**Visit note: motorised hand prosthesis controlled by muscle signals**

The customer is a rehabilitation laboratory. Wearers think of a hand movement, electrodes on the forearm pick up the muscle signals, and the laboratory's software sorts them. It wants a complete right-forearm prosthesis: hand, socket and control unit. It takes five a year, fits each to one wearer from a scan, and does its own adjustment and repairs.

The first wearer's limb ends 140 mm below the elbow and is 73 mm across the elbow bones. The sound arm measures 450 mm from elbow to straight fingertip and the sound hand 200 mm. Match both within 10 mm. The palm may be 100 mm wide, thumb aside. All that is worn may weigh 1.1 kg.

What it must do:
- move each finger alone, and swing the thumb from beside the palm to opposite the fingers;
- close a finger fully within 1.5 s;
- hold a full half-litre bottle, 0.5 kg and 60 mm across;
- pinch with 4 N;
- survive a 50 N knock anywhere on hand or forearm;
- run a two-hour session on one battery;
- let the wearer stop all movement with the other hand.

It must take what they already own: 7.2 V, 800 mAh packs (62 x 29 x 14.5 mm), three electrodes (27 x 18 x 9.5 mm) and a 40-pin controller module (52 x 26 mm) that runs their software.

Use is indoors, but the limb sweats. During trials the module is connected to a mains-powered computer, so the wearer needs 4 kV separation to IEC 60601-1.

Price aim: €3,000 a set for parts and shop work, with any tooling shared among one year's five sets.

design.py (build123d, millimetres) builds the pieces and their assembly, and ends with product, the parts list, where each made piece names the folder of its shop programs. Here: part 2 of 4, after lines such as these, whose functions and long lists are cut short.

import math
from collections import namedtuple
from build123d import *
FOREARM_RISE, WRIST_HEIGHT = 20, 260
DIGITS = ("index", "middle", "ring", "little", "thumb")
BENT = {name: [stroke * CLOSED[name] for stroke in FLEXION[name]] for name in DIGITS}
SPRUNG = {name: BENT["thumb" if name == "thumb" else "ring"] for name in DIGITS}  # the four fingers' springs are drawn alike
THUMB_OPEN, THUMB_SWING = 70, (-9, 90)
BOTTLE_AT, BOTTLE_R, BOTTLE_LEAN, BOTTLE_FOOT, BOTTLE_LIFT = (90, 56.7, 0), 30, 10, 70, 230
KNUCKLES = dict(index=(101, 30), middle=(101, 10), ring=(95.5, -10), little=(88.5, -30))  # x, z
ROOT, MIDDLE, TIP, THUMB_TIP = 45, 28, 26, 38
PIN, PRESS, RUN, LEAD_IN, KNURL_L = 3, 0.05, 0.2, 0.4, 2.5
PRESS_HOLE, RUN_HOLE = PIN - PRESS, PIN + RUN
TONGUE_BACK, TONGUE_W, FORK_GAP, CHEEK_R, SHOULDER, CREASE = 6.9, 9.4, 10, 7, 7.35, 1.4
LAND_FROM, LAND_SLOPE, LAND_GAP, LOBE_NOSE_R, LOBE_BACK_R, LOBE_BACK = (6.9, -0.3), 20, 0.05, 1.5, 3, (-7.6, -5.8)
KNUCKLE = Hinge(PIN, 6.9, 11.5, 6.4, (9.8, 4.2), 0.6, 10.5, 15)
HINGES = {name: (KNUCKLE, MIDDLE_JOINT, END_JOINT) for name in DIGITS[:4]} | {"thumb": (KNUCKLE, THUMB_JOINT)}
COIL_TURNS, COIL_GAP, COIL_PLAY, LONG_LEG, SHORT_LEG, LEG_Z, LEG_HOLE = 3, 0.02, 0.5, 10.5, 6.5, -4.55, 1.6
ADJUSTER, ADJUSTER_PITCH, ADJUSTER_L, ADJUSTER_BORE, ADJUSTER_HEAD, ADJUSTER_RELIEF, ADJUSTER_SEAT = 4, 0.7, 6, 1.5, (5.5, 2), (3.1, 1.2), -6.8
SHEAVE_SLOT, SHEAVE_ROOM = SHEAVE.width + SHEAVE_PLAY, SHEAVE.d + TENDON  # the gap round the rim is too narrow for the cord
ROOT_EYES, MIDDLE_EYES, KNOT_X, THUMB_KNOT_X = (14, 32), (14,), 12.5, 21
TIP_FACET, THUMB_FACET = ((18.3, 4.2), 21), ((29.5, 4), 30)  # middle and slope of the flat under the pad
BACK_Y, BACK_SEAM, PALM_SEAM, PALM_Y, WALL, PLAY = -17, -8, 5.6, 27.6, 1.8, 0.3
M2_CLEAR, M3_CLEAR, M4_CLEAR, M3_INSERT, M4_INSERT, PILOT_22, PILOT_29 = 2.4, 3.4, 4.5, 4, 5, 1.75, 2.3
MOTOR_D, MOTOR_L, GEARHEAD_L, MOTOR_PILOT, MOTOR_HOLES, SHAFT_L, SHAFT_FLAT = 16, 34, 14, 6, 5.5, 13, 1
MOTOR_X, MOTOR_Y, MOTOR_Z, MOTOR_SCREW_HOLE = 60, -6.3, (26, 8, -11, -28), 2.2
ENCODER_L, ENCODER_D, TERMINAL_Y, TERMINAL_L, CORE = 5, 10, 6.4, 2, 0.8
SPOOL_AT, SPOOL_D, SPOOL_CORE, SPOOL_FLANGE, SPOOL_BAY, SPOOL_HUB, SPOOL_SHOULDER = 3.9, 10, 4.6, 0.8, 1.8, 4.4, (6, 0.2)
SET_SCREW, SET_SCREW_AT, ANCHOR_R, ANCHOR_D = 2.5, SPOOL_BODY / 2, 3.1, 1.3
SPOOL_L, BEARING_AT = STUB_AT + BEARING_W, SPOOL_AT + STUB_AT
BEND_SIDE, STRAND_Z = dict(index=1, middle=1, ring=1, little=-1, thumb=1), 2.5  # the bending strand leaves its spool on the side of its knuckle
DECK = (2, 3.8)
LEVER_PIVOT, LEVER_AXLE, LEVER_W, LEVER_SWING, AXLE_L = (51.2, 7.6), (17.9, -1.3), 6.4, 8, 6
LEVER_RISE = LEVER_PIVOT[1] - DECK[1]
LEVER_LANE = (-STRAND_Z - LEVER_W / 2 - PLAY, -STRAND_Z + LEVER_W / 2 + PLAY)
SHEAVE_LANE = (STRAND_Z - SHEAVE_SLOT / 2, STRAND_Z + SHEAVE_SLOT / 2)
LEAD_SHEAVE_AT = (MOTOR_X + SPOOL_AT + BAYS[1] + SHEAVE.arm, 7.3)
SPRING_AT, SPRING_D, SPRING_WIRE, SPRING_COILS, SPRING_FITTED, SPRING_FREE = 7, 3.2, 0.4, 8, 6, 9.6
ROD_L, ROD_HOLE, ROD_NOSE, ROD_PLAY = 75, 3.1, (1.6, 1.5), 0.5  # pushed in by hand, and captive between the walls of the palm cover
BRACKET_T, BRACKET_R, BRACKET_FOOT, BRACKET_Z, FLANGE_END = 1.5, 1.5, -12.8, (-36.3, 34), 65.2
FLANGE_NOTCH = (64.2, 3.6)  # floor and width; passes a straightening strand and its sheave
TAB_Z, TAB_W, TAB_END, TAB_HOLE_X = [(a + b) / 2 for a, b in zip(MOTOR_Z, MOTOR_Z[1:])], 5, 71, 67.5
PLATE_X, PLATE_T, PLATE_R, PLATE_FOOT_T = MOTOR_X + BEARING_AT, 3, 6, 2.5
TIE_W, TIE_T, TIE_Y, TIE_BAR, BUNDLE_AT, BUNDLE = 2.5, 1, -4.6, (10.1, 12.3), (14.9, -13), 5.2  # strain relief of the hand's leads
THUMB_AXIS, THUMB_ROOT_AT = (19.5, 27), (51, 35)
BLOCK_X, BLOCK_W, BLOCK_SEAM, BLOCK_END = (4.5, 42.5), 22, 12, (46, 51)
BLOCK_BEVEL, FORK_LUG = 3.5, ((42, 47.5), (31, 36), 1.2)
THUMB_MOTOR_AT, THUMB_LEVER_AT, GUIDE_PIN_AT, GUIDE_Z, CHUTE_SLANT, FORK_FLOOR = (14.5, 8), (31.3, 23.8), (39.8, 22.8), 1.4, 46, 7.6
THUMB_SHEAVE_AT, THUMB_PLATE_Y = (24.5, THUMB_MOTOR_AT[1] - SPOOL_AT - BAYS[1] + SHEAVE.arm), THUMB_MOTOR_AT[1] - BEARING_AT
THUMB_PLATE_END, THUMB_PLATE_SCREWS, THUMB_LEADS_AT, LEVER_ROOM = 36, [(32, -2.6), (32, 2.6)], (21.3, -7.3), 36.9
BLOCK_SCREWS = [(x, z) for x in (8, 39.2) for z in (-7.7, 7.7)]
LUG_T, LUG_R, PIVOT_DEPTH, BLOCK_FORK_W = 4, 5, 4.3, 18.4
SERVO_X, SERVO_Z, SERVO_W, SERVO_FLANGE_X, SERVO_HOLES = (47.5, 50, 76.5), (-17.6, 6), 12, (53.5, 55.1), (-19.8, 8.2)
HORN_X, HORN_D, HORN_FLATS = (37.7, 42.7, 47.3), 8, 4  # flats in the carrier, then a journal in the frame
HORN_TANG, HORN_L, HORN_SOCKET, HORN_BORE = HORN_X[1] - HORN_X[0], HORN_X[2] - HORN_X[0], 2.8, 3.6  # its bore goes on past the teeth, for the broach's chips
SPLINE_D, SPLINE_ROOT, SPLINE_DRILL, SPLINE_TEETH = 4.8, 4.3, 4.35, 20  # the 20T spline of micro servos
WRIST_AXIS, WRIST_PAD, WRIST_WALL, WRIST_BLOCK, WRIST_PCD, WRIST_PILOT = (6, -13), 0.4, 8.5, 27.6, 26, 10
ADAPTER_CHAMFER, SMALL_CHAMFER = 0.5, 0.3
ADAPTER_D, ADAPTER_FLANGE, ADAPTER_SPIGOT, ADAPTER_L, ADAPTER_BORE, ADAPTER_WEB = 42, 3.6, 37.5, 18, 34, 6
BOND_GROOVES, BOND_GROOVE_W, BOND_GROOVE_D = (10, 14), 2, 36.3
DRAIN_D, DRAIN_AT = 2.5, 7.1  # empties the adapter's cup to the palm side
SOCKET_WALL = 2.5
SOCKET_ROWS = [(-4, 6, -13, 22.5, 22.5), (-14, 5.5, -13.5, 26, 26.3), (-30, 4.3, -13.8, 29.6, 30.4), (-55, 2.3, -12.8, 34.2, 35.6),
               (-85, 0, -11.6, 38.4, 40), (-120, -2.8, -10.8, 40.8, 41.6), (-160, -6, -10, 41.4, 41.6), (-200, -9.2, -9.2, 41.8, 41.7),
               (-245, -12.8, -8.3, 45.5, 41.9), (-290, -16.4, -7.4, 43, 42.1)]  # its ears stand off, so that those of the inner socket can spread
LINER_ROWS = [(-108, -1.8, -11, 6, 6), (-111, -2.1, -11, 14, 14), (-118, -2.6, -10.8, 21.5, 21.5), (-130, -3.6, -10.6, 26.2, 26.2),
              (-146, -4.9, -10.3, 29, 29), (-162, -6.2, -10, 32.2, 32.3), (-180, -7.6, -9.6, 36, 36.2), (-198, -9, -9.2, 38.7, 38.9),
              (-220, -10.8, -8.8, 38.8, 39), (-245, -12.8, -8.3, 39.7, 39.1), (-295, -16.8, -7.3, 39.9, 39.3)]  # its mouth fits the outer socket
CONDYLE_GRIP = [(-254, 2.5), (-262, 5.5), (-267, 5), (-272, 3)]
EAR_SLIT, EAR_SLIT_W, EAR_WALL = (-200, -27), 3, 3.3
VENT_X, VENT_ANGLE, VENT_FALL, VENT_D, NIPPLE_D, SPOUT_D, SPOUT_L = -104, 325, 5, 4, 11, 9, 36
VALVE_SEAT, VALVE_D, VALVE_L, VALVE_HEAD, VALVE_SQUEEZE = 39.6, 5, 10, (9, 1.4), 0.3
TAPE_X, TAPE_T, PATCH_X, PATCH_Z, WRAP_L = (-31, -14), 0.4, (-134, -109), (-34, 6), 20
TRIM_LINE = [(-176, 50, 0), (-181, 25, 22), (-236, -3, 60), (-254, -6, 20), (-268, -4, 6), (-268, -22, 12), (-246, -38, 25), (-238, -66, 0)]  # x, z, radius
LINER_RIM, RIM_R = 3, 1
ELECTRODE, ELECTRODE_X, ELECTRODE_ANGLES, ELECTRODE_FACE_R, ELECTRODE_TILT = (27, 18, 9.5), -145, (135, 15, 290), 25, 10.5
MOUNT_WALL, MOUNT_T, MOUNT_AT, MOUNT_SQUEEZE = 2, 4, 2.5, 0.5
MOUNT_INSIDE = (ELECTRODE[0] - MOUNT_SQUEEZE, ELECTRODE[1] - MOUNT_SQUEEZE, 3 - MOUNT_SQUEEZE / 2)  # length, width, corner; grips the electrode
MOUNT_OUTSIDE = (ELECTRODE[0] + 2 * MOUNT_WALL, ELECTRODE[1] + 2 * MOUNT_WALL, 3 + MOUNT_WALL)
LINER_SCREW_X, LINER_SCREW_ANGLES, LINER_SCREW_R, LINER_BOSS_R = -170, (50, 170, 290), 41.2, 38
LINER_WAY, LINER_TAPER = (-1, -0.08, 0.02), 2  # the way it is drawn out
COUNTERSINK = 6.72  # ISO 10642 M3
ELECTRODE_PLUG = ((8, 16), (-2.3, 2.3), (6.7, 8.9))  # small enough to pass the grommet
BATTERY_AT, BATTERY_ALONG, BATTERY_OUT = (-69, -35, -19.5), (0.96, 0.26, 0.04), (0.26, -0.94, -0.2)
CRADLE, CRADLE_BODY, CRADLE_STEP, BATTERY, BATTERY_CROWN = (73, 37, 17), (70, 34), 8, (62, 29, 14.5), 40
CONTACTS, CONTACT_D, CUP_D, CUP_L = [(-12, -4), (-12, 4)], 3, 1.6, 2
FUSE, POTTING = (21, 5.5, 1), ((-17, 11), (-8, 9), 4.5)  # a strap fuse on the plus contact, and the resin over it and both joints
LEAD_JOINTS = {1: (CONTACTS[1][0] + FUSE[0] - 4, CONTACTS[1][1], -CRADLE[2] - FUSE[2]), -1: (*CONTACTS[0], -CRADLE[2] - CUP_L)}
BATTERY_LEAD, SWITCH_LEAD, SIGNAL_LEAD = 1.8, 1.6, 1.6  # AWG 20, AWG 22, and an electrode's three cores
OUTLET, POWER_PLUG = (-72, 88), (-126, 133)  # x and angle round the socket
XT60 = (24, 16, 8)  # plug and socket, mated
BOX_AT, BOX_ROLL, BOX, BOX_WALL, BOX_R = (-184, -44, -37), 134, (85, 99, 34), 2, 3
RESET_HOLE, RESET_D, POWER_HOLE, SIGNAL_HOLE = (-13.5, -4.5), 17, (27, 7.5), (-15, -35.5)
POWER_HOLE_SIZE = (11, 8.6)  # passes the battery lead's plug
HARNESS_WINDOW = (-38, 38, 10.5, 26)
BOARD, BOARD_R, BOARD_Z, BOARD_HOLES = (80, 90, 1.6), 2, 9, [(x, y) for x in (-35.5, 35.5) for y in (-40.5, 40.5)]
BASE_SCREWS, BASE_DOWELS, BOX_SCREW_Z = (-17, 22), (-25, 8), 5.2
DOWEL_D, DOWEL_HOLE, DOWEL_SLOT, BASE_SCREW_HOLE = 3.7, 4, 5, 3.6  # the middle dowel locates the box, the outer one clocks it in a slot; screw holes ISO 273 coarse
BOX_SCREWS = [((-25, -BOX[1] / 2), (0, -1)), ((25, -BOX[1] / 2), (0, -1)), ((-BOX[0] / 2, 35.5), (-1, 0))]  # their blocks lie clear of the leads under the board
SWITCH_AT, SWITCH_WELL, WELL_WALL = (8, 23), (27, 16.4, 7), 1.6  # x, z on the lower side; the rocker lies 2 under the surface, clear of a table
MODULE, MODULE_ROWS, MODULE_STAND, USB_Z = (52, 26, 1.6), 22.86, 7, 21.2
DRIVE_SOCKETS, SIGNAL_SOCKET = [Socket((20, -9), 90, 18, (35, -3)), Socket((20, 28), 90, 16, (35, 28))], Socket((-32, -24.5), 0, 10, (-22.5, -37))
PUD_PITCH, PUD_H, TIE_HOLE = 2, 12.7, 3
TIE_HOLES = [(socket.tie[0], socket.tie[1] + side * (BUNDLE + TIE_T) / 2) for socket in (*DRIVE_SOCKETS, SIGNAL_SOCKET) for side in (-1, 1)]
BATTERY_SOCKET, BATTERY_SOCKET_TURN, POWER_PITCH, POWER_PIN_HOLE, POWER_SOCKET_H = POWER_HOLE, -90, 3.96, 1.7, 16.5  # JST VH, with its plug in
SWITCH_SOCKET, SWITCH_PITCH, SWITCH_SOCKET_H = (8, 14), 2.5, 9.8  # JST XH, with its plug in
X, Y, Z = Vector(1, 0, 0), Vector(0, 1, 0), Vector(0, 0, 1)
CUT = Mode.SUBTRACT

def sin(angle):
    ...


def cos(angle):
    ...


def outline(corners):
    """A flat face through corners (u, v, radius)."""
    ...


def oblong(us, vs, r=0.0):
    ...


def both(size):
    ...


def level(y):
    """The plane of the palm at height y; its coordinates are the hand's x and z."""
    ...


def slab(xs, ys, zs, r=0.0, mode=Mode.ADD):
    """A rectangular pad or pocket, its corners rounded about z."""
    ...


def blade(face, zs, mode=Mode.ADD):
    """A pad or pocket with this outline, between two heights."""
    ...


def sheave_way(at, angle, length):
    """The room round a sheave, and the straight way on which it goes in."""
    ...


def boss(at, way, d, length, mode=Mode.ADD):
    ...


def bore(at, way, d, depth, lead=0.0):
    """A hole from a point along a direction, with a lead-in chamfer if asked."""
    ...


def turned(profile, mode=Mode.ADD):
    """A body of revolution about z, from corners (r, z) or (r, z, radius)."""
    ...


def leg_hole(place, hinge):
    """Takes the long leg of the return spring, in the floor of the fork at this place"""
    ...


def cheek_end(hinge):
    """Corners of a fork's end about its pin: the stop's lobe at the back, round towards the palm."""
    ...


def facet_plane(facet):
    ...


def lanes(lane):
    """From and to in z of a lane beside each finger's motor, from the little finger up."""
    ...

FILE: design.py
def make_tensioner_spring():
    with BuildPart() as spring:
        with BuildSketch():
            Circle(SPRING_D / 2)
            Circle(SPRING_D / 2 - SPRING_WIRE, mode=CUT)
        extrude(amount=SPRING_FITTED)
    return spring.part


def make_tensioner_rod():
    """Its tapered ends pick up the levers and sheaves on the way in."""
    nose_d, nose_l = ROD_NOSE
    with BuildPart() as rod:
        turned([(0, 0), (nose_d / 2, 0), (PIN / 2, nose_l), (PIN / 2, ROD_L - nose_l), (nose_d / 2, ROD_L), (0, ROD_L)])
    return rod.part


def flange_notches():
    return lanes([z - STRAND_Z for z in both(FLANGE_NOTCH[1])])


def make_motor_bracket():
    """An angle: the flange lies under the deck where the tensioners' toes land, and its tabs are screwed to the ribs."""
    t, r, top, end = BRACKET_T, BRACKET_R, DECK[0], FLANGE_END - MOTOR_X
    with BuildPart() as bracket:
        angle = outline([(0, BRACKET_FOOT, 0), (t, BRACKET_FOOT, 0), (t, top - t, r), (end, top - t, 0), (end, top, 0), (0, top, r + t)])
        extrude(Plane.XY.offset(BRACKET_Z[0]) * angle, BRACKET_Z[1] - BRACKET_Z[0], dir=Z)
        fillet(bracket.edges().filter_by(Axis.X).group_by(Axis.Y)[0], r)
        for z in TAB_Z:
            slab((end, TAB_END - MOTOR_X), (top - t, top), (z - TAB_W / 2, z + TAB_W / 2))
            bore((TAB_HOLE_X - MOTOR_X, top, z), -Y, M2_CLEAR, t)
        for zs in flange_notches():
            slab((FLANGE_NOTCH[0] - MOTOR_X, end), (top - t, top), zs, mode=CUT)
        for z in MOTOR_Z:
            bore((0, MOTOR_Y, z), X, MOTOR_PILOT + 0.2, t)
            for side in (-1, 1):
                bore((0, MOTOR_Y, z + side * MOTOR_HOLES), X, MOTOR_SCREW_HOLE, t)
    return bracket.part


def make_servo():
    cap, top, bottom = SERVO_X
    with BuildPart() as servo:
        extrude(Plane.YZ.offset(top) * oblong(both(SERVO_W), SERVO_Z, 1), bottom - top, dir=X)
        boss((cap, 0, 0), X, SERVO_W - 0.2, top - cap)
        extrude(Plane.YZ.offset(SERVO_FLANGE_X[0]) * oblong(both(8), (SERVO_HOLES[0] - 2.1, SERVO_HOLES[1] + 2.1), 3), SERVO_FLANGE_X[1] - SERVO_FLANGE_X[0], dir=X)
        for z in SERVO_HOLES:
            bore((top, 0, z), X, M2_CLEAR, 6)
        bore((cap, 0, 0), X, SPLINE_D + 0.05, top - cap)
    return servo.part


def horn_outline(play):
    with BuildSketch() as horn:
        Circle(HORN_D / 2 + play)
        Rectangle(2 * HORN_D, HORN_FLATS + 2 * play, mode=Mode.INTERSECT)
    return horn.sketch


def spline_corners():
    angles = [180 * k / SPLINE_TEETH for k in range(2 * SPLINE_TEETH)]
    return [(d / 2 * cos(angle), d / 2 * sin(angle), 0) for angle, d in zip(angles, (SPLINE_D, SPLINE_ROOT) * SPLINE_TEETH)]


def make_servo_shaft():
    cap, top, _ = SERVO_X
    with BuildPart() as shaft:
        boss((cap, 0, 0), X, SPLINE_D, top - cap)
        extrude(Plane.YZ.offset(cap) * outline(spline_corners()), cap - HORN_X[2] + HORN_SOCKET, dir=-X)
    return shaft.part


def make_servo_horn():
    """Pushed onto the servo's spline, and captive between it and the thumb carrier, which it drives by two flats."""
    with BuildPart() as horn:
        boss((0, 0, 0), Z, HORN_D, HORN_L - HORN_TANG)
        blade(horn_outline(0), (HORN_L - HORN_TANG, HORN_L))
        chamfer(horn.edges().group_by(Axis.Z)[-1], LEAD_IN)
        bore((0, 0, 0), Z, SPLINE_DRILL, HORN_BORE, LEAD_IN)
        blade(outline(spline_corners()), (0, HORN_SOCKET), CUT)
    return horn.part


# ---------------------------------------------------------------- thumb base
THUMB_FORK = Pos(*THUMB_ROOT_AT) * Rot(180, 0, 0) * Rot(0, 0, -THUMB_OPEN)


def make_thumb_carrier():
    """Is swung by the servo, and carries the thumb's motor on a bulkhead."""
    (x0, x1), half = BLOCK_X, BLOCK_W / 2
    motor_x, face = THUMB_MOTOR_AT
    with BuildPart() as carrier:
        section = outline([(-half, -half, half - 0.1), (BLOCK_SEAM, -half, 0), (BLOCK_SEAM, half, 0), (-half, half, half - 0.1)])
        extrude(Plane.YZ.offset(x0) * section, x1 - x0, dir=X)
        chamfer(carrier.edges().filter_by(Plane.YZ), 0.6)
        # rooms for spool, bearing plate, leads, tensioner and both strands
        slab((8.8, 20), (-half, face - 2), both(17.2), mode=CUT)
        slab((8.8, 27), (-half, THUMB_PLATE_Y), both(BLOCK_W), mode=CUT)
        slab((motor_x - PLATE_R - PLAY, THUMB_PLATE_END + PLAY), (-half, THUMB_PLATE_Y), both(2 * (PLATE_R + PLAY)), mode=CUT)
        slab((motor_x + 2, 26.5), (face, BLOCK_SEAM), both(17.2), mode=CUT)
        slab((20, 26.5), (-half, BLOCK_SEAM), (-8.6, -5), mode=CUT)
        over = [(22.9, BLOCK_SEAM, 0), (22.9, face - 2, 0), (19, face - 2, 0)]
        pocket, keeper = HORN_X[0] - 0.2, THUMB_SHEAVE_AT[0] + SHEAVE_ROOM / 2
        blade(outline([(19, 2, 0), (LEVER_ROOM - 1.5, 2, 0), (LEVER_ROOM, 5, 0), (LEVER_ROOM, BLOCK_SEAM, 0), *over]), LEVER_LANE, CUT)
        blade(outline([(19, -0.5, 0), (HORN_X[0], -0.5, 0), (HORN_X[0], BLOCK_SEAM, 0), *over]), [-z for z in SHEAVE_LANE], CUT)
        blade(outline([(19, -half, 0), (keeper, -half, 0), (keeper, 0, 0), (35, BLOCK_SEAM, 0), *over]), SHEAVE_LANE, CUT)
        bore((*THUMB_SHEAVE_AT, half), -Z, PRESS_HOLE, BLOCK_W, LEAD_IN)
        for x, z in THUMB_PLATE_SCREWS:
            bore((x, THUMB_PLATE_Y, z), Y, PILOT_22, 5.5)
        bore((motor_x, BLOCK_SEAM, 0), -Y, MOTOR_D + 0.4, BLOCK_SEAM - face, LEAD_IN)
        bore((motor_x, face, 0), -Y, MOTOR_PILOT + 0.2, 2)
        for z in (-MOTOR_HOLES, MOTOR_HOLES):
            bore((motor_x, face, z), -Y, M2_CLEAR, 2)  # ISO 273 medium: the pilot alone locates the motor
        bore((motor_x, face - SPOOL_AT - SET_SCREW_AT, 0), -Z, 3, half)  # key to the set screw
        for x, z in BLOCK_SCREWS:
            bore((x, BLOCK_SEAM, z), -Y, M2_CLEAR, 3)
            bore((x, BLOCK_SEAM - 3, z), -Y, 4.5, 20)
            slab((x - 2.25, x + 2.25), (-half, -2), sorted((z, 2 * z)), mode=CUT)
        bore((x0, 0, 0), X, RUN_HOLE, PIVOT_DEPTH, LEAD_IN)
        extrude(Plane.YZ.offset(pocket) * horn_outline(0.05), x1 - pocket, dir=X, mode=CUT)
        chamfer(carrier.faces().sort_by(Axis.X)[-1].inner_wires()[0].edges(), LEAD_IN)
    return carrier.part


def make_thumb_block():
    (x0, x1), (root_x, root_y) = BLOCK_X, THUMB_ROOT_AT
    motor_x, face = THUMB_MOTOR_AT
    deck = THUMB_LEVER_AT[0] - LEVER_RISE
    turn = lambda u, v, r: (root_x + u * cos(THUMB_OPEN) + v * sin(THUMB_OPEN), root_y + u * sin(THUMB_OPEN) - v * cos(THUMB_OPEN), r)
    with BuildPart() as block:
        extrude(outline([(x0, BLOCK_SEAM, 0), (x1, BLOCK_SEAM, 0), (x1, BLOCK_END[1], 3), (x0 - 3, BLOCK_END[0], 3)]), BLOCK_W / 2, both=True)
        fillet([edge for edge in block.edges().filter_by(Plane.XY) if edge.center().Y > BLOCK_SEAM + 1], 1.8)
        end = Plane((x1, BLOCK_END[1], 0), x_dir=Z, z_dir=(x0 - 3 - x1, BLOCK_END[0] - BLOCK_END[1], 0))
        for side in (-1, 1):  # bevels along the outer end
            bevel = [(side * (BLOCK_W / 2 - 2 * BLOCK_BEVEL), BLOCK_BEVEL, 0), (side * (BLOCK_W / 2 + BLOCK_BEVEL), BLOCK_BEVEL, 0), (side * (BLOCK_W / 2 + BLOCK_BEVEL), -2 * BLOCK_BEVEL, 0)]
            extrude(end * outline(bevel), 50, both=True, mode=CUT)
        with BuildPart() as fork:
            ramp = [(x1 - 2, 16, 0), (x1, 16, 0), (root_x + CHEEK_R - 0.1, root_y - 3, CHEEK_R), turn(LAND_FROM[0], 1.6, 0),
                    *(turn(*corner) for corner in cheek_end(KNUCKLE)[2::-1]), (x1 - 2, root_y + 10, 0)]
            extrude(outline(ramp), BLOCK_FORK_W / 2, both=True)
            fillet([edge for edge in fork.edges().filter_by(Plane.XY) if edge.center().X > x1], 0.6)
        with BuildPart() as lugs:
            slab(*FORK_LUG[:2], both(BLOCK_FORK_W + 2 * FORK_LUG[2]), 1)
            fillet(lugs.edges().filter_by(Plane.XY), 0.6)
        with BuildPart(mode=CUT):
            blade(outline([turn(u, v, 0) for u, v in ((-FORK_FLOOR, -12), (12, -12), (12, 12), (-FORK_FLOOR, 12))]), both(FORK_GAP))
            slab((0, x1), (0, 60), both(BLOCK_W), mode=CUT)
        bore((root_x, root_y, BLOCK_FORK_W / 2), -Z, PRESS_HOLE, BLOCK_FORK_W, LEAD_IN)
        leg_hole(THUMB_FORK, KNUCKLE)
        # rooms for motor, leads, tensioner, both strands and their guide sheaves
        bore((motor_x, BLOCK_SEAM, 0), Y, MOTOR_D + 0.4, face + MOTOR_L + 1 - BLOCK_SEAM, LEAD_IN)
        slab((motor_x + 4, deck - 1.6), (BLOCK_SEAM, face + MOTOR_L + 1), both(17.2), mode=CUT)
        slab((deck, LEVER_ROOM), (BLOCK_SEAM, THUMB_LEVER_AT[1] + 4.5), LEVER_LANE, mode=CUT)
        chute = both(2 * GUIDE_Z + SHEAVE_SLOT)
        blade(outline([(31.5, BLOCK_SEAM, 0), (37.5, BLOCK_SEAM, 0), (x1 + 3, root_y, 0), (x1, root_y + 0.5, 0), (35.4, 24, 0)]), chute, CUT)
        blade(sheave_way(GUIDE_PIN_AT, CHUTE_SLANT, 14), chute, CUT)
        slab((x1, root_x + 9), (24.5, root_y), chute, mode=CUT)
        for at in (THUMB_LEVER_AT, GUIDE_PIN_AT):
            bore((*at, BLOCK_W / 2), -Z, PRESS_HOLE, BLOCK_W, LEAD_IN)
        for x, z in BLOCK_SCREWS:
            bore((x, BLOCK_SEAM, z), Y, PILOT_22, 8)
    return block.part


# ---------------------------------------------------------------- socket
def even(rows, count):
    """Rows at even steps, on curves that pass through the given ones and never overshoot them."""
    steps = [math.hypot(b[0] - a[0], b[3] - a[3]) for a, b in zip(rows, rows[1:])]
    rates = [[(v - u) / h for u, v in zip(a, b)] for a, b, h in zip(rows, rows[1:], steps)]
    slopes = [rates[0], *([2 * p * q / (p + q) if p * q > 0 else 0 for p, q in zip(a, b)] for a, b in zip(rates, rates[1:])), rates[-1]]
    spaced = []
    for i in range(count):
        s, k = i * sum(steps) / (count - 1), 0
        while k < len(steps) - 1 and s > steps[k]:
            s, k = s - steps[k], k + 1
        t, h = s / steps[k], steps[k]
        spaced.append([(1 + 2 * t) * (1 - t) ** 2 * a + t * (1 - t) ** 2 * h * p + t * t * (3 - 2 * t) * b + t * t * (t - 1) * h * q
                       for a, b, p, q in zip(rows[k], rows[k + 1], slopes[k], slopes[k + 1])])
    return spaced


def socket_sections(rows, inset=0.0, count=22):
    return [Face(Wire([Edge.make_ellipse(wide - inset, high - inset + 0.01, Plane((x, y, z), x_dir=Y, z_dir=X))])) for x, y, z, wide, high in even(rows, count)]


def row_at(x, rows):
    a, b = next((a, b) for a, b in zip(rows, rows[1:]) if b[0] <= x <= a[0])
    return [u + (v - u) * (x - a[0]) / (b[0] - a[0]) for u, v in zip(a, b)]


def round_socket(x, angle, r=None):
    """A plane that faces out from the socket's middle, at radius r or on its surface. Angles run from the palm side over the top."""
    _, y, z, wide, high = row_at(x, SOCKET_ROWS)
    out = Vector(0, cos(angle), sin(angle))
    return Plane(Vector(x, y, z) + out * (r or 1 / math.hypot(out.Y / wide, out.Z / high)), x_dir=X, z_dir=out)


def liner_seat(x, angle, r, taper):
    """A seat on the inner socket, which leans in towards the wrist by this angle to the socket's own axis."""
    plane = round_socket(x, angle, r)
    return Plane(plane.location * Rot(0, taper + math.degrees(math.asin(plane.z_dir.dot(Vector(LINER_WAY)))), 0))


def trim(shift):
    """What is cut away at the elbow: it leaves an ear over each side of the joint."""
    corners = [(x - shift, z + shift * (k in (1, 2, 3, 4)) * 0.6, r) for k, (x, z, r) in enumerate(TRIM_LINE)]
    return level(-70) * outline([*corners, (-320, corners[-1][1], 0), (-320, corners[0][1], 0)])


def rim_edges(faces):
    """Both edges of the cut at the elbow, which leaves the only faces that aren't lofted."""
    rim = [face for face in faces if face.geom_type in (GeomType.PLANE, GeomType.CYLINDER)]
    return [edge for face in rim for edge in face.edges() if sum(edge in other.edges() for other in rim) == 1]


BOX_PLANE = Plane(BOX_AT, x_dir=X, z_dir=(0, -sin(BOX_ROLL), cos(BOX_ROLL)))
BATTERY_PLANE = Plane(BATTERY_AT, x_dir=BATTERY_ALONG, z_dir=Vector(BATTERY_ALONG).cross(Vector(BATTERY_OUT).cross(Vector(BATTERY_ALONG))))
ELECTRODE_PLANES = [liner_seat(ELECTRODE_X, angle, ELECTRODE_FACE_R, ELECTRODE_TILT) for angle in ELECTRODE_ANGLES]  # along the wall, so that each mount has a ledge all round
LINER_BOSS_PLANES = [liner_seat(LINER_SCREW_X, angle, LINER_BOSS_R, LINER_TAPER) for angle in LINER_SCREW_ANGLES]  # the three bosses come home on their pads together
LINER_SCREW_PLANES = [plane.offset(LINER_SCREW_R - LINER_BOSS_R) for plane in LINER_BOSS_PLANES]
OUTLET_PLANE = Plane(round_socket(*OUTLET).location * Pos(0, 0, -0.8) * Rot(0, 10, 0))
VENT_PLANE = Plane((VENT_X, *row_at(VENT_X, SOCKET_ROWS)[1:3]), z_dir=X * sin(VENT_FALL) + Vector(0, cos(VENT_ANGLE), sin(VENT_ANGLE)) * cos(VENT_FALL))
VALVE_PLANE = VENT_PLANE.offset(VALVE_SEAT)
POWER_PLUG_PLANE = Plane(round_socket(*POWER_PLUG).location * Pos(0, 0, -0.8) * Rot(0, 2, 0))


def make_outer_socket():
    end = SOCKET_ROWS[0][0]
    with BuildPart() as room:
        loft(socket_sections(SOCKET_ROWS, SOCKET_WALL))
        slab((end - ADAPTER_L + ADAPTER_FLANGE, end + 1), both(100), both(100), mode=CUT)
        extrude(BATTERY_PLANE.offset(-CRADLE_STEP - 3) * oblong(both(CRADLE[0] + 4.4), both(CRADLE[1] + 4.4), 4), 14, mode=CUT)
        extrude(OUTLET_PLANE * oblong(both(20), both(20), 8), -2.5, mode=CUT)
        for plane in LINER_BOSS_PLANES:  # pads that the inner socket is screwed against
            bore(plane.origin, plane.z_dir, 10, 3)
    with BuildPart() as socket:
        loft(socket_sections(SOCKET_ROWS))
        extrude(BOX_PLANE * oblong(both(64), both(24), 5), -10)  # seat of the control box
        add(room.part, mode=CUT)
        extrude(trim(0), 120, dir=Y, mode=CUT)
        fillet(rim_edges(socket.faces(Select.LAST)), RIM_R)
        bore((end, *WRIST_AXIS), -X, ADAPTER_SPIGOT + 0.3, ADAPTER_L, 0.6)
        extrude(BATTERY_PLANE.offset(-CRADLE_STEP) * oblong(both(CRADLE[0] + 0.4), both(CRADLE[1] + 0.4), 3), 14, mode=CUT)
        extrude(BATTERY_PLANE * oblong(both(CRADLE_BODY[0] + 0.4), both(CRADLE_BODY[1] + 0.4), 2), -CRADLE[2] - 1, mode=CUT)
        for x in BASE_SCREWS:
            bore(BOX_PLANE.from_local_coords((x, 0, 0)), -BOX_PLANE.z_dir, M3_INSERT, 12)
        for x in BASE_DOWELS:
            boss(BOX_PLANE.from_local_coords((x, 0, 0)), BOX_PLANE.z_dir, DOWEL_D, BOX_WALL)
        for plane in LINER_SCREW_PLANES:
            bore(plane.origin, plane.z_dir, COUNTERSINK + 2 * PLAY, 3)
            bore(plane.origin, -plane.z_dir, M3_CLEAR, 4, (COUNTERSINK - M3_CLEAR) / 2)
        bore(VALVE_PLANE.origin, VALVE_PLANE.z_dir, VALVE_HEAD[0] + 2 * PLAY, 3)
        bore(VALVE_PLANE.origin, -VALVE_PLANE.z_dir, VALVE_D + 1, 4, LEAD_IN)
        bore((-WRIST_PAD - DRAIN_AT, *WRIST_AXIS), Y, DRAIN_D + 0.5, ADAPTER_D)
        bore(OUTLET_PLANE.origin, OUTLET_PLANE.z_dir, 16.4, 4)
        bore(OUTLET_PLANE.origin, -OUTLET_PLANE.z_dir, 11, 5)
        extrude(POWER_PLUG_PLANE * oblong((-XT60[0] / 2 - 9, XT60[0] / 2 + 0.2), both(XT60[1] + 0.4), 1), 4, mode=CUT)  # long enough to draw the plug out
    return socket.part


def with_ears(rows):
    """The inner socket's rows, drawn in above the condyles."""
    return [*rows[:-1], *([size - grip * (k == 3) for k, size in enumerate(row_at(x, rows))] for x, grip in CONDYLE_GRIP), rows[-1]]

def make_inner_socket():
    length, width, _ = ELECTRODE
    inside = [(x - SOCKET_WALL * share, y, z, wide - (EAR_WALL if x < TRIM_LINE[1][0] else SOCKET_WALL) * (1 - share / 2), high - SOCKET_WALL * (1 - share / 2))
              for (x, y, z, wide, high), share in zip(LINER_ROWS, (1, 0.8, 0.4, 0.1, *[0] * 7))]
    vent, nipple = VENT_PLANE.origin, VENT_X - LINER_ROWS[0][0] + NIPPLE_D / 2
    with BuildPart() as liner:
        loft(socket_sections(with_ears(LINER_ROWS), count=44))
        boss(vent + X * NIPPLE_D / 2, -X, NIPPLE_D, nipple)
        boss(vent, VENT_PLANE.z_dir, SPOUT_D, SPOUT_L)
        for plane in ELECTRODE_PLANES:  # collars round the electrodes' windows
            extrude(plane.offset(MOUNT_AT + MOUNT_T) * oblong(both(length + 2 * MOUNT_WALL + 4), both(width + 2 * MOUNT_WALL + 4), 7), -11)
        for plane in LINER_BOSS_PLANES:
            boss(plane.origin, -plane.z_dir, 8.5, 7)
        loft(socket_sections(with_ears(inside), count=44), mode=CUT)
        extrude(trim(LINER_RIM), 120, dir=Y, mode=CUT)
        fillet(rim_edges(liner.faces(Select.LAST)), RIM_R)  # lies against the skin
        extrude(level(-70) * Pos(*EAR_SLIT) * oblong((-80, 0), both(EAR_SLIT_W), EAR_SLIT_W / 2 - 0.05), 120, dir=Y, mode=CUT)
        for plane in ELECTRODE_PLANES:
            extrude(plane.offset(MOUNT_AT) * oblong(both(MOUNT_OUTSIDE[0] - MOUNT_SQUEEZE), both(MOUNT_OUTSIDE[1] - MOUNT_SQUEEZE), MOUNT_OUTSIDE[2] - MOUNT_SQUEEZE / 2), 8, mode=CUT)
            extrude(plane.offset(-6) * oblong(both(length + 1), both(width + 1), 3.5), 10, mode=CUT)
        for plane in LINER_BOSS_PLANES:
            bore(plane.origin, -plane.z_dir, M3_INSERT, 5.4)
        bore(vent + X * (VENT_D / 2 + 0.5), -X, VENT_D + 1, nipple + SOCKET_WALL)
        bore(vent, VENT_PLANE.z_dir, VENT_D, SPOUT_L)
        bore(VENT_PLANE.offset(SPOUT_L).origin, -VENT_PLANE.z_dir, VALVE_D, VALVE_L - 2, LEAD_IN)
    return liner.part


def make_vent_valve():
    """Pushed through the outer socket into the spout. Its slit opens outward only."""
    r, (head_d, head_h) = (VALVE_D + VALVE_SQUEEZE) / 2, VALVE_HEAD
    with BuildPart() as valve:
        turned([(0, 0.6), (1.5, 0.6), (1.5, -VALVE_L), (r - LEAD_IN, -VALVE_L), (r, 1 - VALVE_L), (r, 0), (head_d / 2, 0), (head_d / 2, head_h, 1), (0, head_h)])
        slab(both(2.6), both(0.2), (0, head_h), mode=CUT)
    return valve.part


def tape(xs, ys, zs):
    with BuildPart() as band:
        loft(socket_sections(SOCKET_ROWS, -TAPE_T))
        slab(xs, ys, zs, mode=Mode.INTERSECT)
        loft(socket_sections(SOCKET_ROWS), mode=CUT)
    return band.part


def make_tape_band():
    return tape(TAPE_X, both(120), both(120))


def make_tape_patch():
    return tape(PATCH_X, (-60, 0), PATCH_Z)


def make_wrist_adapter():
    spigot, floor, c = ADAPTER_SPIGOT / 2, BOND_GROOVE_D / 2, ADAPTER_CHAMFER
    grooves = [corner for z in BOND_GROOVES for corner in ((spigot, z), (floor, z), (floor, z + BOND_GROOVE_W), (spigot, z + BOND_GROOVE_W))]
    with BuildPart() as adapter:
        turned([(WRIST_PILOT / 2 + c, 0), (ADAPTER_D / 2 - c, 0), (ADAPTER_D / 2, c), (ADAPTER_D / 2, ADAPTER_FLANGE), (spigot, ADAPTER_FLANGE), *grooves,
                (spigot, ADAPTER_L - c), (spigot - c, ADAPTER_L), (ADAPTER_BORE / 2, ADAPTER_L), (ADAPTER_BORE / 2, ADAPTER_WEB),
                (WRIST_PILOT / 2, ADAPTER_WEB), (WRIST_PILOT / 2, c)])
        with PolarLocations(WRIST_PCD / 2, 4, start_angle=45):
            Hole(M4_CLEAR / 2)
        bore((ADAPTER_SPIGOT / 2, 0, DRAIN_AT), -X, DRAIN_D, 2.5)
    return adapter.part


def make_electrode():
    length, width, height = ELECTRODE
    with BuildPart() as electrode:
        slab(both(length), both(width), (0, height), 3)
        fillet(electrode.edges().group_by(Axis.Z)[-1], 2.5)
        for x in (-9, 0, 9):  # titanium contacts
            slab((x - 2.5, x + 2.5), both(12), (-0.6, 0), 1)
        xs, ys, zs = ELECTRODE_PLUG
        slab(xs, both(ys[1] - ys[0] - PRESS), zs, mode=CUT)
    return electrode.part


def make_electrode_plug():
    with BuildPart() as plug:
        slab(*ELECTRODE_PLUG)
    return plug.part


def make_electrode_mount():
    with BuildPart() as mount:
        with BuildSketch():
            RectangleRounded(*MOUNT_OUTSIDE)
            RectangleRounded(*MOUNT_INSIDE, mode=CUT)
        extrude(amount=MOUNT_T)
    return mount.part


def crown(drop=0.0):
    with Locations(Plane((0, 0, -BATTERY_CROWN - drop), x_dir=Y, z_dir=X)):
        Cylinder(BATTERY_CROWN, 100, mode=Mode.INTERSECT)


def make_battery_cradle():
    length, width, depth = BATTERY
    with BuildPart() as cradle:
        slab(both(CRADLE[0]), both(CRADLE[1]), (-CRADLE_STEP, 1), 2.8)
        slab(both(CRADLE_BODY[0]), both(CRADLE_BODY[1]), (-CRADLE[2], -CRADLE_STEP), 1.8)
        crown()
        slab(both(length + 0.6), both(width + 0.6), (-depth - 0.5, 1), 2, CUT)
        slab((-length / 2 - 3, 0), both(14), (-depth - 0.5, 1), mode=CUT)
        end = -length / 2 - PLAY  # the latch: an arm with a barb that is pushed back by a fingernail
        latch = [(end - 1.2, -depth - 1, 0), (end, -depth - 1, 0), (end, -3, 0), (end + 0.8, -3, 0), (end, -1.4, 0), (end, -0.6, 0), (end - 1.2, -0.6, 0)]
        extrude(Plane.XZ * outline(latch), 6, both=True)
        for x, y in CONTACTS:
            bore((x, y, -CRADLE[2]), Z, CONTACT_D - 0.08, 3)
    return cradle.part


def make_battery_contact():
    with BuildPart() as contact:
        boss((0, 0, -BATTERY[2] - 0.5), -Z, CONTACT_D, 2)
        boss((0, 0, -CRADLE[2]), -Z, CUP_D, CUP_L)  # solder cup
    return contact.part


def make_battery_fuse():
    (x, y), (length, width, thick) = CONTACTS[1], FUSE
    with BuildPart() as fuse:
        slab((x - 2, x - 2 + length), (y - width / 2, y + width / 2), (-CRADLE[2] - thick, -CRADLE[2]), 0.5)
        bore((x, y, -CRADLE[2]), -Z, CUP_D, thick)
    return fuse.part


def make_potting():
    xs, ys, depth = POTTING
    with BuildPart() as potting:
        slab(xs, ys, (-CRADLE[2] - depth, -CRADLE[2]), 3)
        fillet(potting.edges().group_by(Axis.Z)[0], 2)
        add(make_battery_fuse(), mode=CUT)
        for x, y in CONTACTS:
            bore((x, y, -CRADLE[2]), -Z, CUP_D, CUP_L)
        for at in LEAD_JOINTS.values():
            bore(at, -Z, BATTERY_LEAD, depth)
    return potting.part


def make_battery():
    length, width, depth = BATTERY
    with BuildPart() as battery:
        slab(both(length), both(width), (-depth - 0.5, 1), 2)
        crown(0.3)
        slab((-length / 2 - 1, -length / 2 + 0.8), both(13), (-3.05, -1.2), mode=CUT)
        for x in both(length - 11):  # nail grooves
            slab((x - 0.5, x + 0.5), both(width - 8), (-1.9, 0), mode=CUT)
    return battery.part


def make_grommet():
    with BuildPart() as grommet:
        turned([(3.8, -4), (5.5, -4), (6.1, -2.5), (5.5, -2.5), (5.5, 0), (8, 0), (8, 2.4, 1.5), (3.8, 2.4, 0.8)])
    return grommet.part


def make_power_plug():
    length, width, height = XT60
    with BuildPart() as plug:
        extrude(Plane.YZ.offset(-length / 2) * outline([(-width / 2, 0, 0.5), (width / 2, 0, 2.5), (width / 2, height, 2.5), (-width / 2, height, 0.5)]), length, dir=X)
        for x in (-9, -7, 7, 9):
            slab((x - 0.4, x + 0.4), both(10), (height - 0.5, height), mode=CUT)
    return plug.part


def cable_tie(xs, ys):
    """Drawn tight round this rectangle, its tail cut off."""
    with BuildPart() as tie:
        slab((xs[0] - TIE_T, xs[1] + TIE_T), (ys[0] - TIE_T, ys[1] + TIE_T), both(TIE_W), 0.4 + TIE_T)
        slab((xs[0] + 0.4, xs[0] + 4.4), (ys[0] - 4, ys[0]), both(TIE_W), 0.5)  # head
        slab(xs, ys, both(TIE_W), 0.4, CUT)
    return tie.part


def make_harness_tie():
    return cable_tie((TIE_BAR[0], BUNDLE_AT[0] + BUNDLE / 2), both(BUNDLE))


def make_lead_stop():
    return cable_tie((-2.8, 2.4), both(5.4))


def make_board_tie():
    return cable_tie(both(BUNDLE), (-3 * CORE, BOARD[2]))


def make_signal_tie():
    return cable_tie(both(BUNDLE), (-SIGNAL_LEAD, BOARD[2]))


# ---------------------------------------------------------------- control box
def make_box_base():
    length, width, _ = BOX
    gap = BOX_WALL + 0.25
    with BuildPart() as base:
        slab(both(length), both(width), (0, BOX_WALL), BOX_R)
        slab(both(length - 2 * gap), both(width - 2 * gap), (BOX_WALL, 6), 1)
        chamfer(base.edges().group_by(Axis.Z)[-1], LEAD_IN)
        slab(both(length - 2 * gap - 3.2), both(width - 2 * gap - 3.2), (BOX_WALL, 6), 1, CUT)
        sill = (HARNESS_WINDOW[0] + PLAY, HARNESS_WINDOW[1] - PLAY)  # stays with the base, so that the cover lifts off over the leads
        slab((length / 2 - BOX_WALL, length / 2), sill, (BOX_WALL, HARNESS_WINDOW[2]))
        slab((length / 2 - gap - 1, length / 2), sill, (BOX_WALL, 6))
        for x, y in BOARD_HOLES:
            boss((x, y, BOX_WALL), Z, 6.5, BOARD_Z - BOX_WALL)
            bore((x, y, BOARD_Z), -Z, PILOT_29, BOARD_Z)
        for x in BASE_SCREWS:
            bore((x, 0, 0), Z, BASE_SCREW_HOLE, BOX_WALL)
            for rib in (x - 4.5, x + 4.5):  # carry a knock on the box to the screws
                slab((rib - 1.2, rib + 1.2), both(width - 2 * gap - 2), (BOX_WALL, 6))
        for (x, y), (dx, dy) in BOX_SCREWS:
            plane = Plane((x - dx * gap, y - dy * gap, BOX_SCREW_Z), x_dir=Z, z_dir=(-dx, -dy, 0))
            extrude(plane * oblong((BOX_WALL - BOX_SCREW_Z, 2.8), both(7)), 8)
            bore(plane.origin, plane.z_dir, PILOT_29, 8)
        outer, middle = BASE_DOWELS
        bore((middle, 0, 0), Z, DOWEL_HOLE, BOX_WALL, LEAD_IN)
        with BuildSketch(), Locations((outer, 0)):
            SlotOverall(DOWEL_SLOT, DOWEL_HOLE)
        extrude(amount=BOX_WALL, mode=CUT)
        chamfer(base.edges(Select.LAST).group_by(Axis.Z)[0], LEAD_IN)
    return base.part


def make_box_cover():
    length, width, height = BOX
    side, (well_l, well_w, well_depth) = level(-width / 2) * Pos(*SWITCH_AT), SWITCH_WELL
    with BuildPart() as cover:
        slab(both(length), both(width), (BOX_WALL, height), BOX_R)
        chamfer(cover.edges().group_by(Axis.Z)[-1], 1)
        slab(both(length - 2 * BOX_WALL), both(width - 2 * BOX_WALL), (0, height - BOX_WALL), 1, CUT)
        bore((*RESET_HOLE, height), -Z, RESET_D, BOX_WALL)
        with BuildSketch(Plane.XY.offset(height)):
            with Locations(POWER_HOLE):
                RectangleRounded(*POWER_HOLE_SIZE, 0.6)
            with Locations(SIGNAL_HOLE):
                RectangleRounded(11, 11, 2)
        extrude(amount=-BOX_WALL, mode=CUT)
        extrude(Plane.YZ.offset(length / 2) * oblong(HARNESS_WINDOW[:2], (0, HARNESS_WINDOW[3]), 1), BOX_WALL, dir=-X, mode=CUT)
        extrude(Plane.YZ.offset(-length / 2) * Pos(RESET_HOLE[1], USB_Z) * oblong(both(14), both(11), 1), BOX_WALL, dir=X, mode=CUT)
        # well and cut-out of the rocker switch
        extrude(side * oblong(both(well_l + 2 * WELL_WALL), both(well_w + 2 * WELL_WALL)), well_depth + BOX_WALL, dir=Y)
        extrude(side * oblong(both(well_l), both(well_w), 1.5), well_depth, dir=Y, mode=CUT)
        extrude(side * oblong(both(19.2), both(12.9)), well_depth + BOX_WALL, dir=Y, mode=CUT)
        for (x, y), (dx, dy) in BOX_SCREWS:
            bore((x, y, BOX_SCREW_Z), (-dx, -dy, 0), 3.2, BOX_WALL)
    return cover.part


def make_board():
    with BuildPart() as board:
        slab(both(BOARD[0]), both(BOARD[1]), (0, BOARD[2]), BOARD_R)
        with Locations(*BOARD_HOLES):
            Hole(1.6)
        with Locations(Pos(*BATTERY_SOCKET) * Rot(0, 0, BATTERY_SOCKET_TURN)), GridLocations(POWER_PITCH, 1, 2, 1):
            Hole(POWER_PIN_HOLE / 2)
        with Locations(*TIE_HOLES):
            Hole(TIE_HOLE / 2)
    return board.part


def make_controller_module():
    length, width, thick = MODULE
    with BuildPart() as module:
        for y in both(MODULE_ROWS):
            slab(both(20 * 2.54), (y - 1.25, y + 1.25), (0, MODULE_STAND))
        top = MODULE_STAND + thick
        slab(both(length), both(width), (MODULE_STAND, top), 1)
        slab((-length / 2, -length / 2 + 9), both(7.8), (top, top + 4))  # mini USB socket
        slab((-length / 2, -length / 2 + 7), both(6.9), (top + 0.45, top + 3.55), mode=CUT)
        slab((6, 20), both(14), (top, top + 1.4))  # processor
        slab(both(6), both(6), (top, top + 2))
        boss((0, 0, top), Z, 3.5, 4)  # reset button
    return module.part


def locking_socket(ways):
    length = ways / 2 * PUD_PITCH + 2
    with BuildPart() as socket:  # JST PUD, two rows, top entry, with its plug in
        slab(both(length), both(6.9), (0, 9.6))
        slab(both(length - 1.2), both(5.6), (9.6, PUD_H))
        slab(both(5), (2.8, 4.9), (4, PUD_H))  # lock
    return socket.part


def make_motor_socket():
    return locking_socket(DRIVE_SOCKETS[0].ways)


def make_motor_and_servo_socket():
    return locking_socket(DRIVE_SOCKETS[1].ways)


def make_signal_socket():
    return locking_socket(SIGNAL_SOCKET.ways)


def make_switch_socket():
    with BuildPart() as socket:  # JST XH, 2 ways, top entry, with its plug in
        slab(both(7.4), (-3.4, 2.35), (0, 7))
        slab(both(7.3), (-2.6, 1.5), (7, SWITCH_SOCKET_H))
    return socket.part


def make_power_socket():
    with BuildPart() as socket:  # JST VH, 2 ways, top entry, with its plug in
        slab(both(7.9), (-4.8, 3.7), (0, 3.2))
        slab(both(7.8), (-4.4, 2), (3.2, POWER_SOCKET_H))
        slab(both(5), (2, 3.7), (3.2, 10.9))  # lock
    return socket.part


def make_main_switch():
    with BuildPart() as switch:
        slab(both(21), both(15), (0, 2), 1)
        slab(both(19), both(12.7), (-11, 0))
        extrude(Plane.XZ * outline([(-7.8, 2, 0), (8.3, 2, 0), (8.3, 5, 0), (0, 3.2, 0), (-7.8, 3, 0)]), 5, both=True)
        for x in (-3.5, 3.5):
            slab((x - 0.4, x + 0.4), both(4.8), (-17, -11))
        for side in (-1, 1):  # barbs behind the panel
            extrude(Plane.XZ * outline([(side * 9, -2.05, 0), (side * 10.1, -2.05, 0), (side * 9, -8, 0)]), 3, both=True)
    return switch.part


def make_usb_plug():
    with BuildPart() as plug:
        extrude(Plane.YZ * oblong(both(11), both(8), 2), 18, dir=-X)
        boss((-18, 0, 0), -X, 5.5, 7)
        slab((0, 6.5), both(6.8), both(3))  # mini-B shell
    return plug.part


def make_usb_isolator():
    """The host's end of the USB lead. It parts the wearer from the computer's mains supply"""
    with BuildPart() as isolator:
        slab((-18, 22), both(20), (-4, 6), 3)
        boss((-18, 0, 0), -X, 5.5, 7)
        slab((22, 34), both(12), both(4.5))  # USB A shell
    return isolator.part


def inline_plug(width):
    with BuildPart() as plug:
        slab(both(13), both(width), both(6), 0.6)
        slab((-7.5, -6), both(width + 1), both(6.8), 0.4)
        slab((-2, 4), both(5), (3, 4.2))
    return plug.part


def make_harness_plug():
    return inline_plug(17)


def make_small_harness_plug():
    return inline_plug(15.5)


def wrap(width, thick):
    """Tape wound round a bundle of this size."""
    with BuildPart() as sleeve:
        with BuildSketch(Plane.YZ):
            RectangleRounded(width + 2 * TAPE_T, thick + 2 * TAPE_T, CORE / 2 + TAPE_T)
            RectangleRounded(width, thick, CORE / 2, mode=CUT)
        extrude(amount=WRAP_L / 2, both=True)
    return sleeve.part


def make_ribbon_wrap():
    return wrap(18 * CORE, 2 * CORE)


def make_bundle_wrap():
    return wrap(5 * CORE, 3 * CORE)


def make_lead_wrap():
    return wrap(BUNDLE, SIGNAL_LEAD)


def make_lead_plug():
    with BuildPart() as plug:
        slab(both(13), both(8), both(5), 0.8)
        slab((-1, 5), both(3), (2.5, 3.4))
    return plug.part


def make_spare_plug():
    with BuildPart() as plug:
        slab(both(12), both(7.8), both(2.8), 0.3)
        for y in (-2.54, 0, 2.54):
            slab((-3, 0), (y - 0.8, y + 0.8), (1, 1.4), mode=CUT)
    return plug.part


# ---------------------------------------------------------------- what the hand holds
def make_bottle():
    rib = lambda z, r: [(r, z - 2.5, 1), (r - 1.2, z, 1.5), (r, z + 2.5, 1)]
    r = BOTTLE_R
    skin = [(0, 3, 0), (18, 3, 4), (23, 0, 4), (r, 0, 6), *rib(15, r), *rib(24, r), (r, 116, 8), (r - 2.5, 125, 12), (r - 2, 135, 12), (r + 1.5, 147, 4),
            *rib(153, r + 1.5), (r + 1.5, 162, 10), (23, 178, 25), (12.5, 190, 5), (12.5, 198, 0), (16, 198, 0), (16, 199.5, 0), (12.5, 199.5, 0), (12.5, 215, 0)]
    room = [(11, 215, 0), (11, 190.5, 5), (22.4, 177.5, 25), (r + 0.7, 161.8, 10), (r - 0.3, 153, 0), (r + 0.7, 147.2, 4), (r - 2.6, 135.2, 12), (r - 3.1, 125, 12), (r - 0.6, 115.8, 8),
            (r - 0.6, 28, 0), (r - 1.8, 24, 0), (r - 1.8, 15, 0), (r - 0.7, 11, 0), (r - 0.7, 0.7, 5), (23.2, 0.7, 4), (18.2, 3.7, 4), (0, 3.7, 0)]
    with BuildPart() as bottle:
        turned(skin + room)
    return bottle.part


def make_bottle_cap():
    with BuildPart() as cap:
        turned([(12.5, 0), (14.8, 0), (14.5, 16.5, 1.5), (0, 16.5), (0, 15), (12.5, 15)])
    return cap.part


# ---------------------------------------------------------------- standard parts
def pan_screw(d, length, head_d, head_h, point=0.0):
    with BuildPart() as screw:
        tip = [(0, -length), (0.2, -length), (d / 2, point - length)] if point else [(0, -length), (0.38 * d, -length), (d / 2, 0.12 * d - length)]
        turned([*tip, (d / 2, 0), (head_d / 2, 0), (head_d / 2, head_h, 0.55 * head_h), (0, head_h)])
        for xs, ys in ((both(0.55 * head_d), both(0.2 * d)), (both(0.2 * d), both(0.55 * head_d))):
            slab(xs, ys, (0.45 * head_h, head_h), mode=CUT)
    return screw.part


def slotted_screw(d, length, head_d, head_h, slot):
    with BuildPart() as screw:
        turned([(0, -length), (0.38 * d, -length), (d / 2, 0.12 * d - length), (d / 2, 0), (head_d / 2, 0), (head_d / 2, head_h, 0.6 * head_h), (0, head_h)])
        slab(both(2 * head_d), both(slot), (head_h - slot, head_h), mode=CUT)
    return screw.part


def sunk_screw(d, length, head_d, key):
    with BuildPart() as screw:
        turned([(0, -length), (0.38 * d, -length), (d / 2, 0.12 * d - length), (d / 2, (d - head_d) / 2), (head_d / 2, 0), (0, 0)])
        with BuildSketch():
            RegularPolygon(key / 2, 6, major_radius=False)
        extrude(amount=-0.4 * d, mode=CUT)
    return screw.part


def key_screw(d, length, head_d, head_h, key):
    with BuildPart() as screw:
        head = [(d / 2, 0), (head_d / 2, 0), (head_d / 2, head_h, 0.4), (0, head_h)] if head_h else [(d / 2, 0), (0, 0)]
        turned([(0, -length), (0.38 * d, -length), (d / 2, 0.12 * d - length), *head])
        with BuildSketch(Plane.XY.offset(head_h)):
            RegularPolygon(key / 2, 6, major_radius=False)
        extrude(amount=-0.55 * d, mode=CUT)
    return screw.part


def insert(d, length):
    with BuildPart() as bush:
        turned([(d / 2, 0), (d / 2, -length), (d / 2 + 0.5, -length), (d / 2 + 0.5, 0)])
    return bush.part


def dowel(d, length):
    with BuildPart() as pin:
        boss((0, 0, 0), Z, d, length)
        chamfer(pin.edges().filter_by(GeomType.CIRCLE), SMALL_CHAMFER)
    return pin.part


def knurled_pin(d, length):
    """Its upper end has a straight knurl that cuts into the plastic; drawn at the pin's diameter, its crests stand 0.08 proud"""
    with BuildPart() as pin:
        add(dowel(d, length))
        with BuildSketch(Plane.XY.offset(length)):
            with PolarLocations(d / 2, 10):
                Rectangle(0.2, 0.2, rotation=45)
        extrude(amount=-KNURL_L, mode=CUT)
    return pin.part


# ---------------------------------------------------------------- places, in the hand's frame
WORN = Pos(0, 0, WRIST_HEIGHT) * Rot(0, -FOREARM_RISE, 0)
HAND, ON_BOX, ON_BOARD = Location(), BOX_PLANE.location, BOX_PLANE.location * Pos(0, 0, BOARD_Z + BOARD[2])
FINGERS = DIGITS[:4]
THUMB_BASE = Pos(0, *THUMB_AXIS)
FORK_AT = {name: Pos(x, 0, z) for name, (x, z) in KNUCKLES.items()} | {"thumb": THUMB_BASE * THUMB_FORK}
ROOT_AT = {name: FORK_AT[name] * Rot(0, 0, BENT[name][0]) for name in DIGITS}
SECOND_AT = {name: ROOT_AT[name] * Pos(ROOT, 0) * Rot(0, 0, BENT[name][1]) for name in DIGITS}
TIP_AT = {name: SECOND_AT[name] * Pos(MIDDLE, 0) * Rot(0, 0, BENT[name][2]) for name in FINGERS} | {"thumb": SECOND_AT["thumb"]}
LINK_AT = {name: [ROOT_AT[name], SECOND_AT[name], TIP_AT[name]][:len(HINGES[name])] for name in DIGITS}
STRAIGHT_AT = {name: [place * Rot(0, 0, -angle) for place, angle in zip(LINK_AT[name], BENT[name])] for name in DIGITS}  # each hinge as its fork has it
COIL_AT = {name: [place * Pos(0, 0, LEG_Z) * Rot(0, 0, (bent - sprung) / 3) for place, bent, sprung in zip(STRAIGHT_AT[name], BENT[name], SPRUNG[name])] for name in DIGITS}
KNOTS = {name: THUMB_KNOT_X if name == "thumb" else KNOT_X for name in DIGITS}
ADJUSTER_AT = {name: TIP_AT[name] * Pos(KNOTS[name], ADJUSTER_SEAT) * Rot(90, 0, 0) for name in DIGITS}
PAD_AT = {name: TIP_AT[name] * facet_plane(THUMB_FACET if name == "thumb" else TIP_FACET).location for name in DIGITS}
MOTOR_AT = {name: Pos(MOTOR_X, MOTOR_Y, z) for name, z in zip(FINGERS, MOTOR_Z)} | {"thumb": THUMB_BASE * Pos(*THUMB_MOTOR_AT) * Rot(0, 0, -90)}
SHAFT_AT = {name: MOTOR_AT[name] * Rot(90 * (name == "thumb"), 0, 0) for name in DIGITS}
BEARING_PLACES = {name: MOTOR_AT[name] * Pos(BEARING_AT, 0) for name in DIGITS}
LEVER_AT = ({name: Pos(*LEVER_PIVOT, z - BEND_SIDE[name] * STRAND_Z) for name, z in zip(FINGERS, MOTOR_Z)}
            | {"thumb": THUMB_BASE * Pos(*THUMB_LEVER_AT, -STRAND_Z) * Rot(0, 0, -90)})
LEAD_AT = {name: Pos(*LEAD_SHEAVE_AT, z + BEND_SIDE[name] * STRAND_Z) for name, z in zip(FINGERS, MOTOR_Z)} | {"thumb": THUMB_BASE * Pos(*THUMB_SHEAVE_AT, STRAND_Z)}
GUIDE_AT = {side: THUMB_BASE * Pos(*GUIDE_PIN_AT, side * GUIDE_Z) for side in (-1, 1)}
BOTTLE = Pos(*BOTTLE_AT) * Rot(0, BOTTLE_LEAN, 0) * Pos(0, 0, -BOTTLE_FOOT)
MODULE_AT = ON_BOARD * Pos(*RESET_HOLE)
SWITCH_PLACE = ON_BOX * Pos(SWITCH_AT[0], SWITCH_WELL[2] - BOX[1] / 2, SWITCH_AT[1]) * Rot(90, 0, 0)
USB_AT = ON_BOX * Pos(RESET_HOLE[0] - MODULE[0] / 2, RESET_HOLE[1], USB_Z)
HOST_PLUG_AT = WORN.inverse() * Pos(-372, -80, 4) * Rot(0, 0, 250) * Pos(25, 0, 0)  # lies on the floor


def facing(at, way, x_way=None):
    return Plane(at, x_dir=x_way, z_dir=way).location


def socket_at(socket):
    return ON_BOARD * Pos(*socket.at) * Rot(0, 0, socket.turn)


def tie_at(socket):
    return ON_BOARD * facing((*socket.tie, 0), -X, Y)


def along(at, way, flat=(0.5, -0.8, -0.3)):
    """A place on the harness: x along the leads, z out of the flat of the ribbon."""
    way = Vector(way).normalized()
    return facing(at, way.cross(Vector(flat)).cross(way), way)


# The harness leaves the hand in two ribbons, each with an inline plug
RIBBON_PLUGS = [along((-70, -80, -64), (-0.75, 0.05, -0.66)), along((-40, -46, -45), (-0.7, -0.35, -0.6))]
MOTOR_CORES, SERVO_CORES = ("black", "red", "orange", "grey", "white", "white"), ("brown", "red", "orange")  # two for the motor, four for its encoder
RIBBON_WRAP, BUNDLE_WRAP = along((-9, -38, -25), (-0.8, -0.4, -0.45)), along((-84, -68, -51), (-0.95, -0.15, 0.3))
RIBBONS = [dict(leads=("index", "middle", "thumb"), window=(13, -7.2), out=(7, -27.5, -13), on=[(-39, -62, -33), (-54, -78, -48)]),
           dict(leads=("ring", "little", "servo"), window=(16, -19), out=(9, -27, -18.5), on=[])]
SERVO_SLACK = [(-53, -60, -70), (-72, -74, -75), (-91, -86, -66), (-106, -98, -58), (-109, -102, -48), (-98, -100, -43), (-85, -88, -53), (-75, -74, -62), (-66, -68, -60)]
BUNDLE_PLACES = dict(index=(-1, 1), thumb=(0, 1), middle=(1, 1), servo=(-1, -1), ring=(0, -1), little=(1, -1))  # column and row of each lead in the tie
SPARE_PLUGS = [along((-57, -54, -102), (0.8, 0.5, -0.35)), along((-24, -47, -75), (-0.3, 0, -1)), along((-42, -32, -128), (-0.75, -0.25, -0.6))]
# The electrode leads loop round the elbow end of the box, through a white and a blue inline plug
LEAD_PLUGS = [ON_BOX * along((-66, 33, 18), (-0.7, -0.6, 0.45), Z), ON_BOX * along((-36, -50, 44), (0.97, 0.22, 0), Z)]
LEAD_WRAP = ON_BOX * along((-76, -41, 40), (0.77, -0.62, 0.14), Z)


def spot(place, at=(0, 0, 0)):
    return [round(v, 3) for v in (WORN * place * Pos(Vector(at))).position]


def heading(place, way):
    return [round(v, 5) for v in ((WORN * place * Pos(Vector(way))).position - (WORN * place).position).normalized()]


def local(place, at):
    return (place * Pos(Vector(at))).position


def via(body, place, at, way):
    return [body, spot(place, at), heading(place, way)]


def loose_run(before, points, after):
    """A free length of cable on the frame: from one fixed point smoothly through these to the next."""
    spots = [Vector(before[1]), *(Vector(spot(HAND, point)) for point in points), Vector(after[1])]
    ways = [((b - a).normalized() + (c - b).normalized()).normalized() for a, b, c in zip(spots, spots[1:], spots[2:])]
    return [before, *(["frame", [round(v, 3) for v in at], [round(v, 5) for v in way]] for at, way in zip(spots[1:], ways)), after]


def cable(d, finish, through):
    return {"d": d, "finish": finish, "through": through}


def taut(turns):
    """A cord drawn tight round turns (body that it comes from, body that it leaves on, middle, radius: positive to the left), clear of those that it lifts off."""
    ways = []
    for (_, _, a, r), (_, _, b, s) in zip(turns, turns[1:]):
        ways.append(math.degrees(math.atan2(b.Y - a.Y, b.X - a.X) + math.asin((r - s) / math.hypot(b.X - a.X, b.Y - a.Y))))
    through = []
    for k, ((source, body, middle, r), come, go) in enumerate(zip(turns, ways[:1] + ways, ways + ways[-1:])):
        wrap = (go - come + 180) % 360 - 180
        if wrap * r < 0:
            return taut(turns[:k] + turns[k + 1:])
        steps = math.ceil(abs(wrap) / 60) if abs(wrap) > 5 else 0
        for step in range(steps + 1):
            way = come + wrap * (step / steps if steps else 0.5)
            through.append(via(body if step else source, HAND, middle + Vector(sin(way), -cos(way)) * r, (cos(way), sin(way), 0)))
    return through
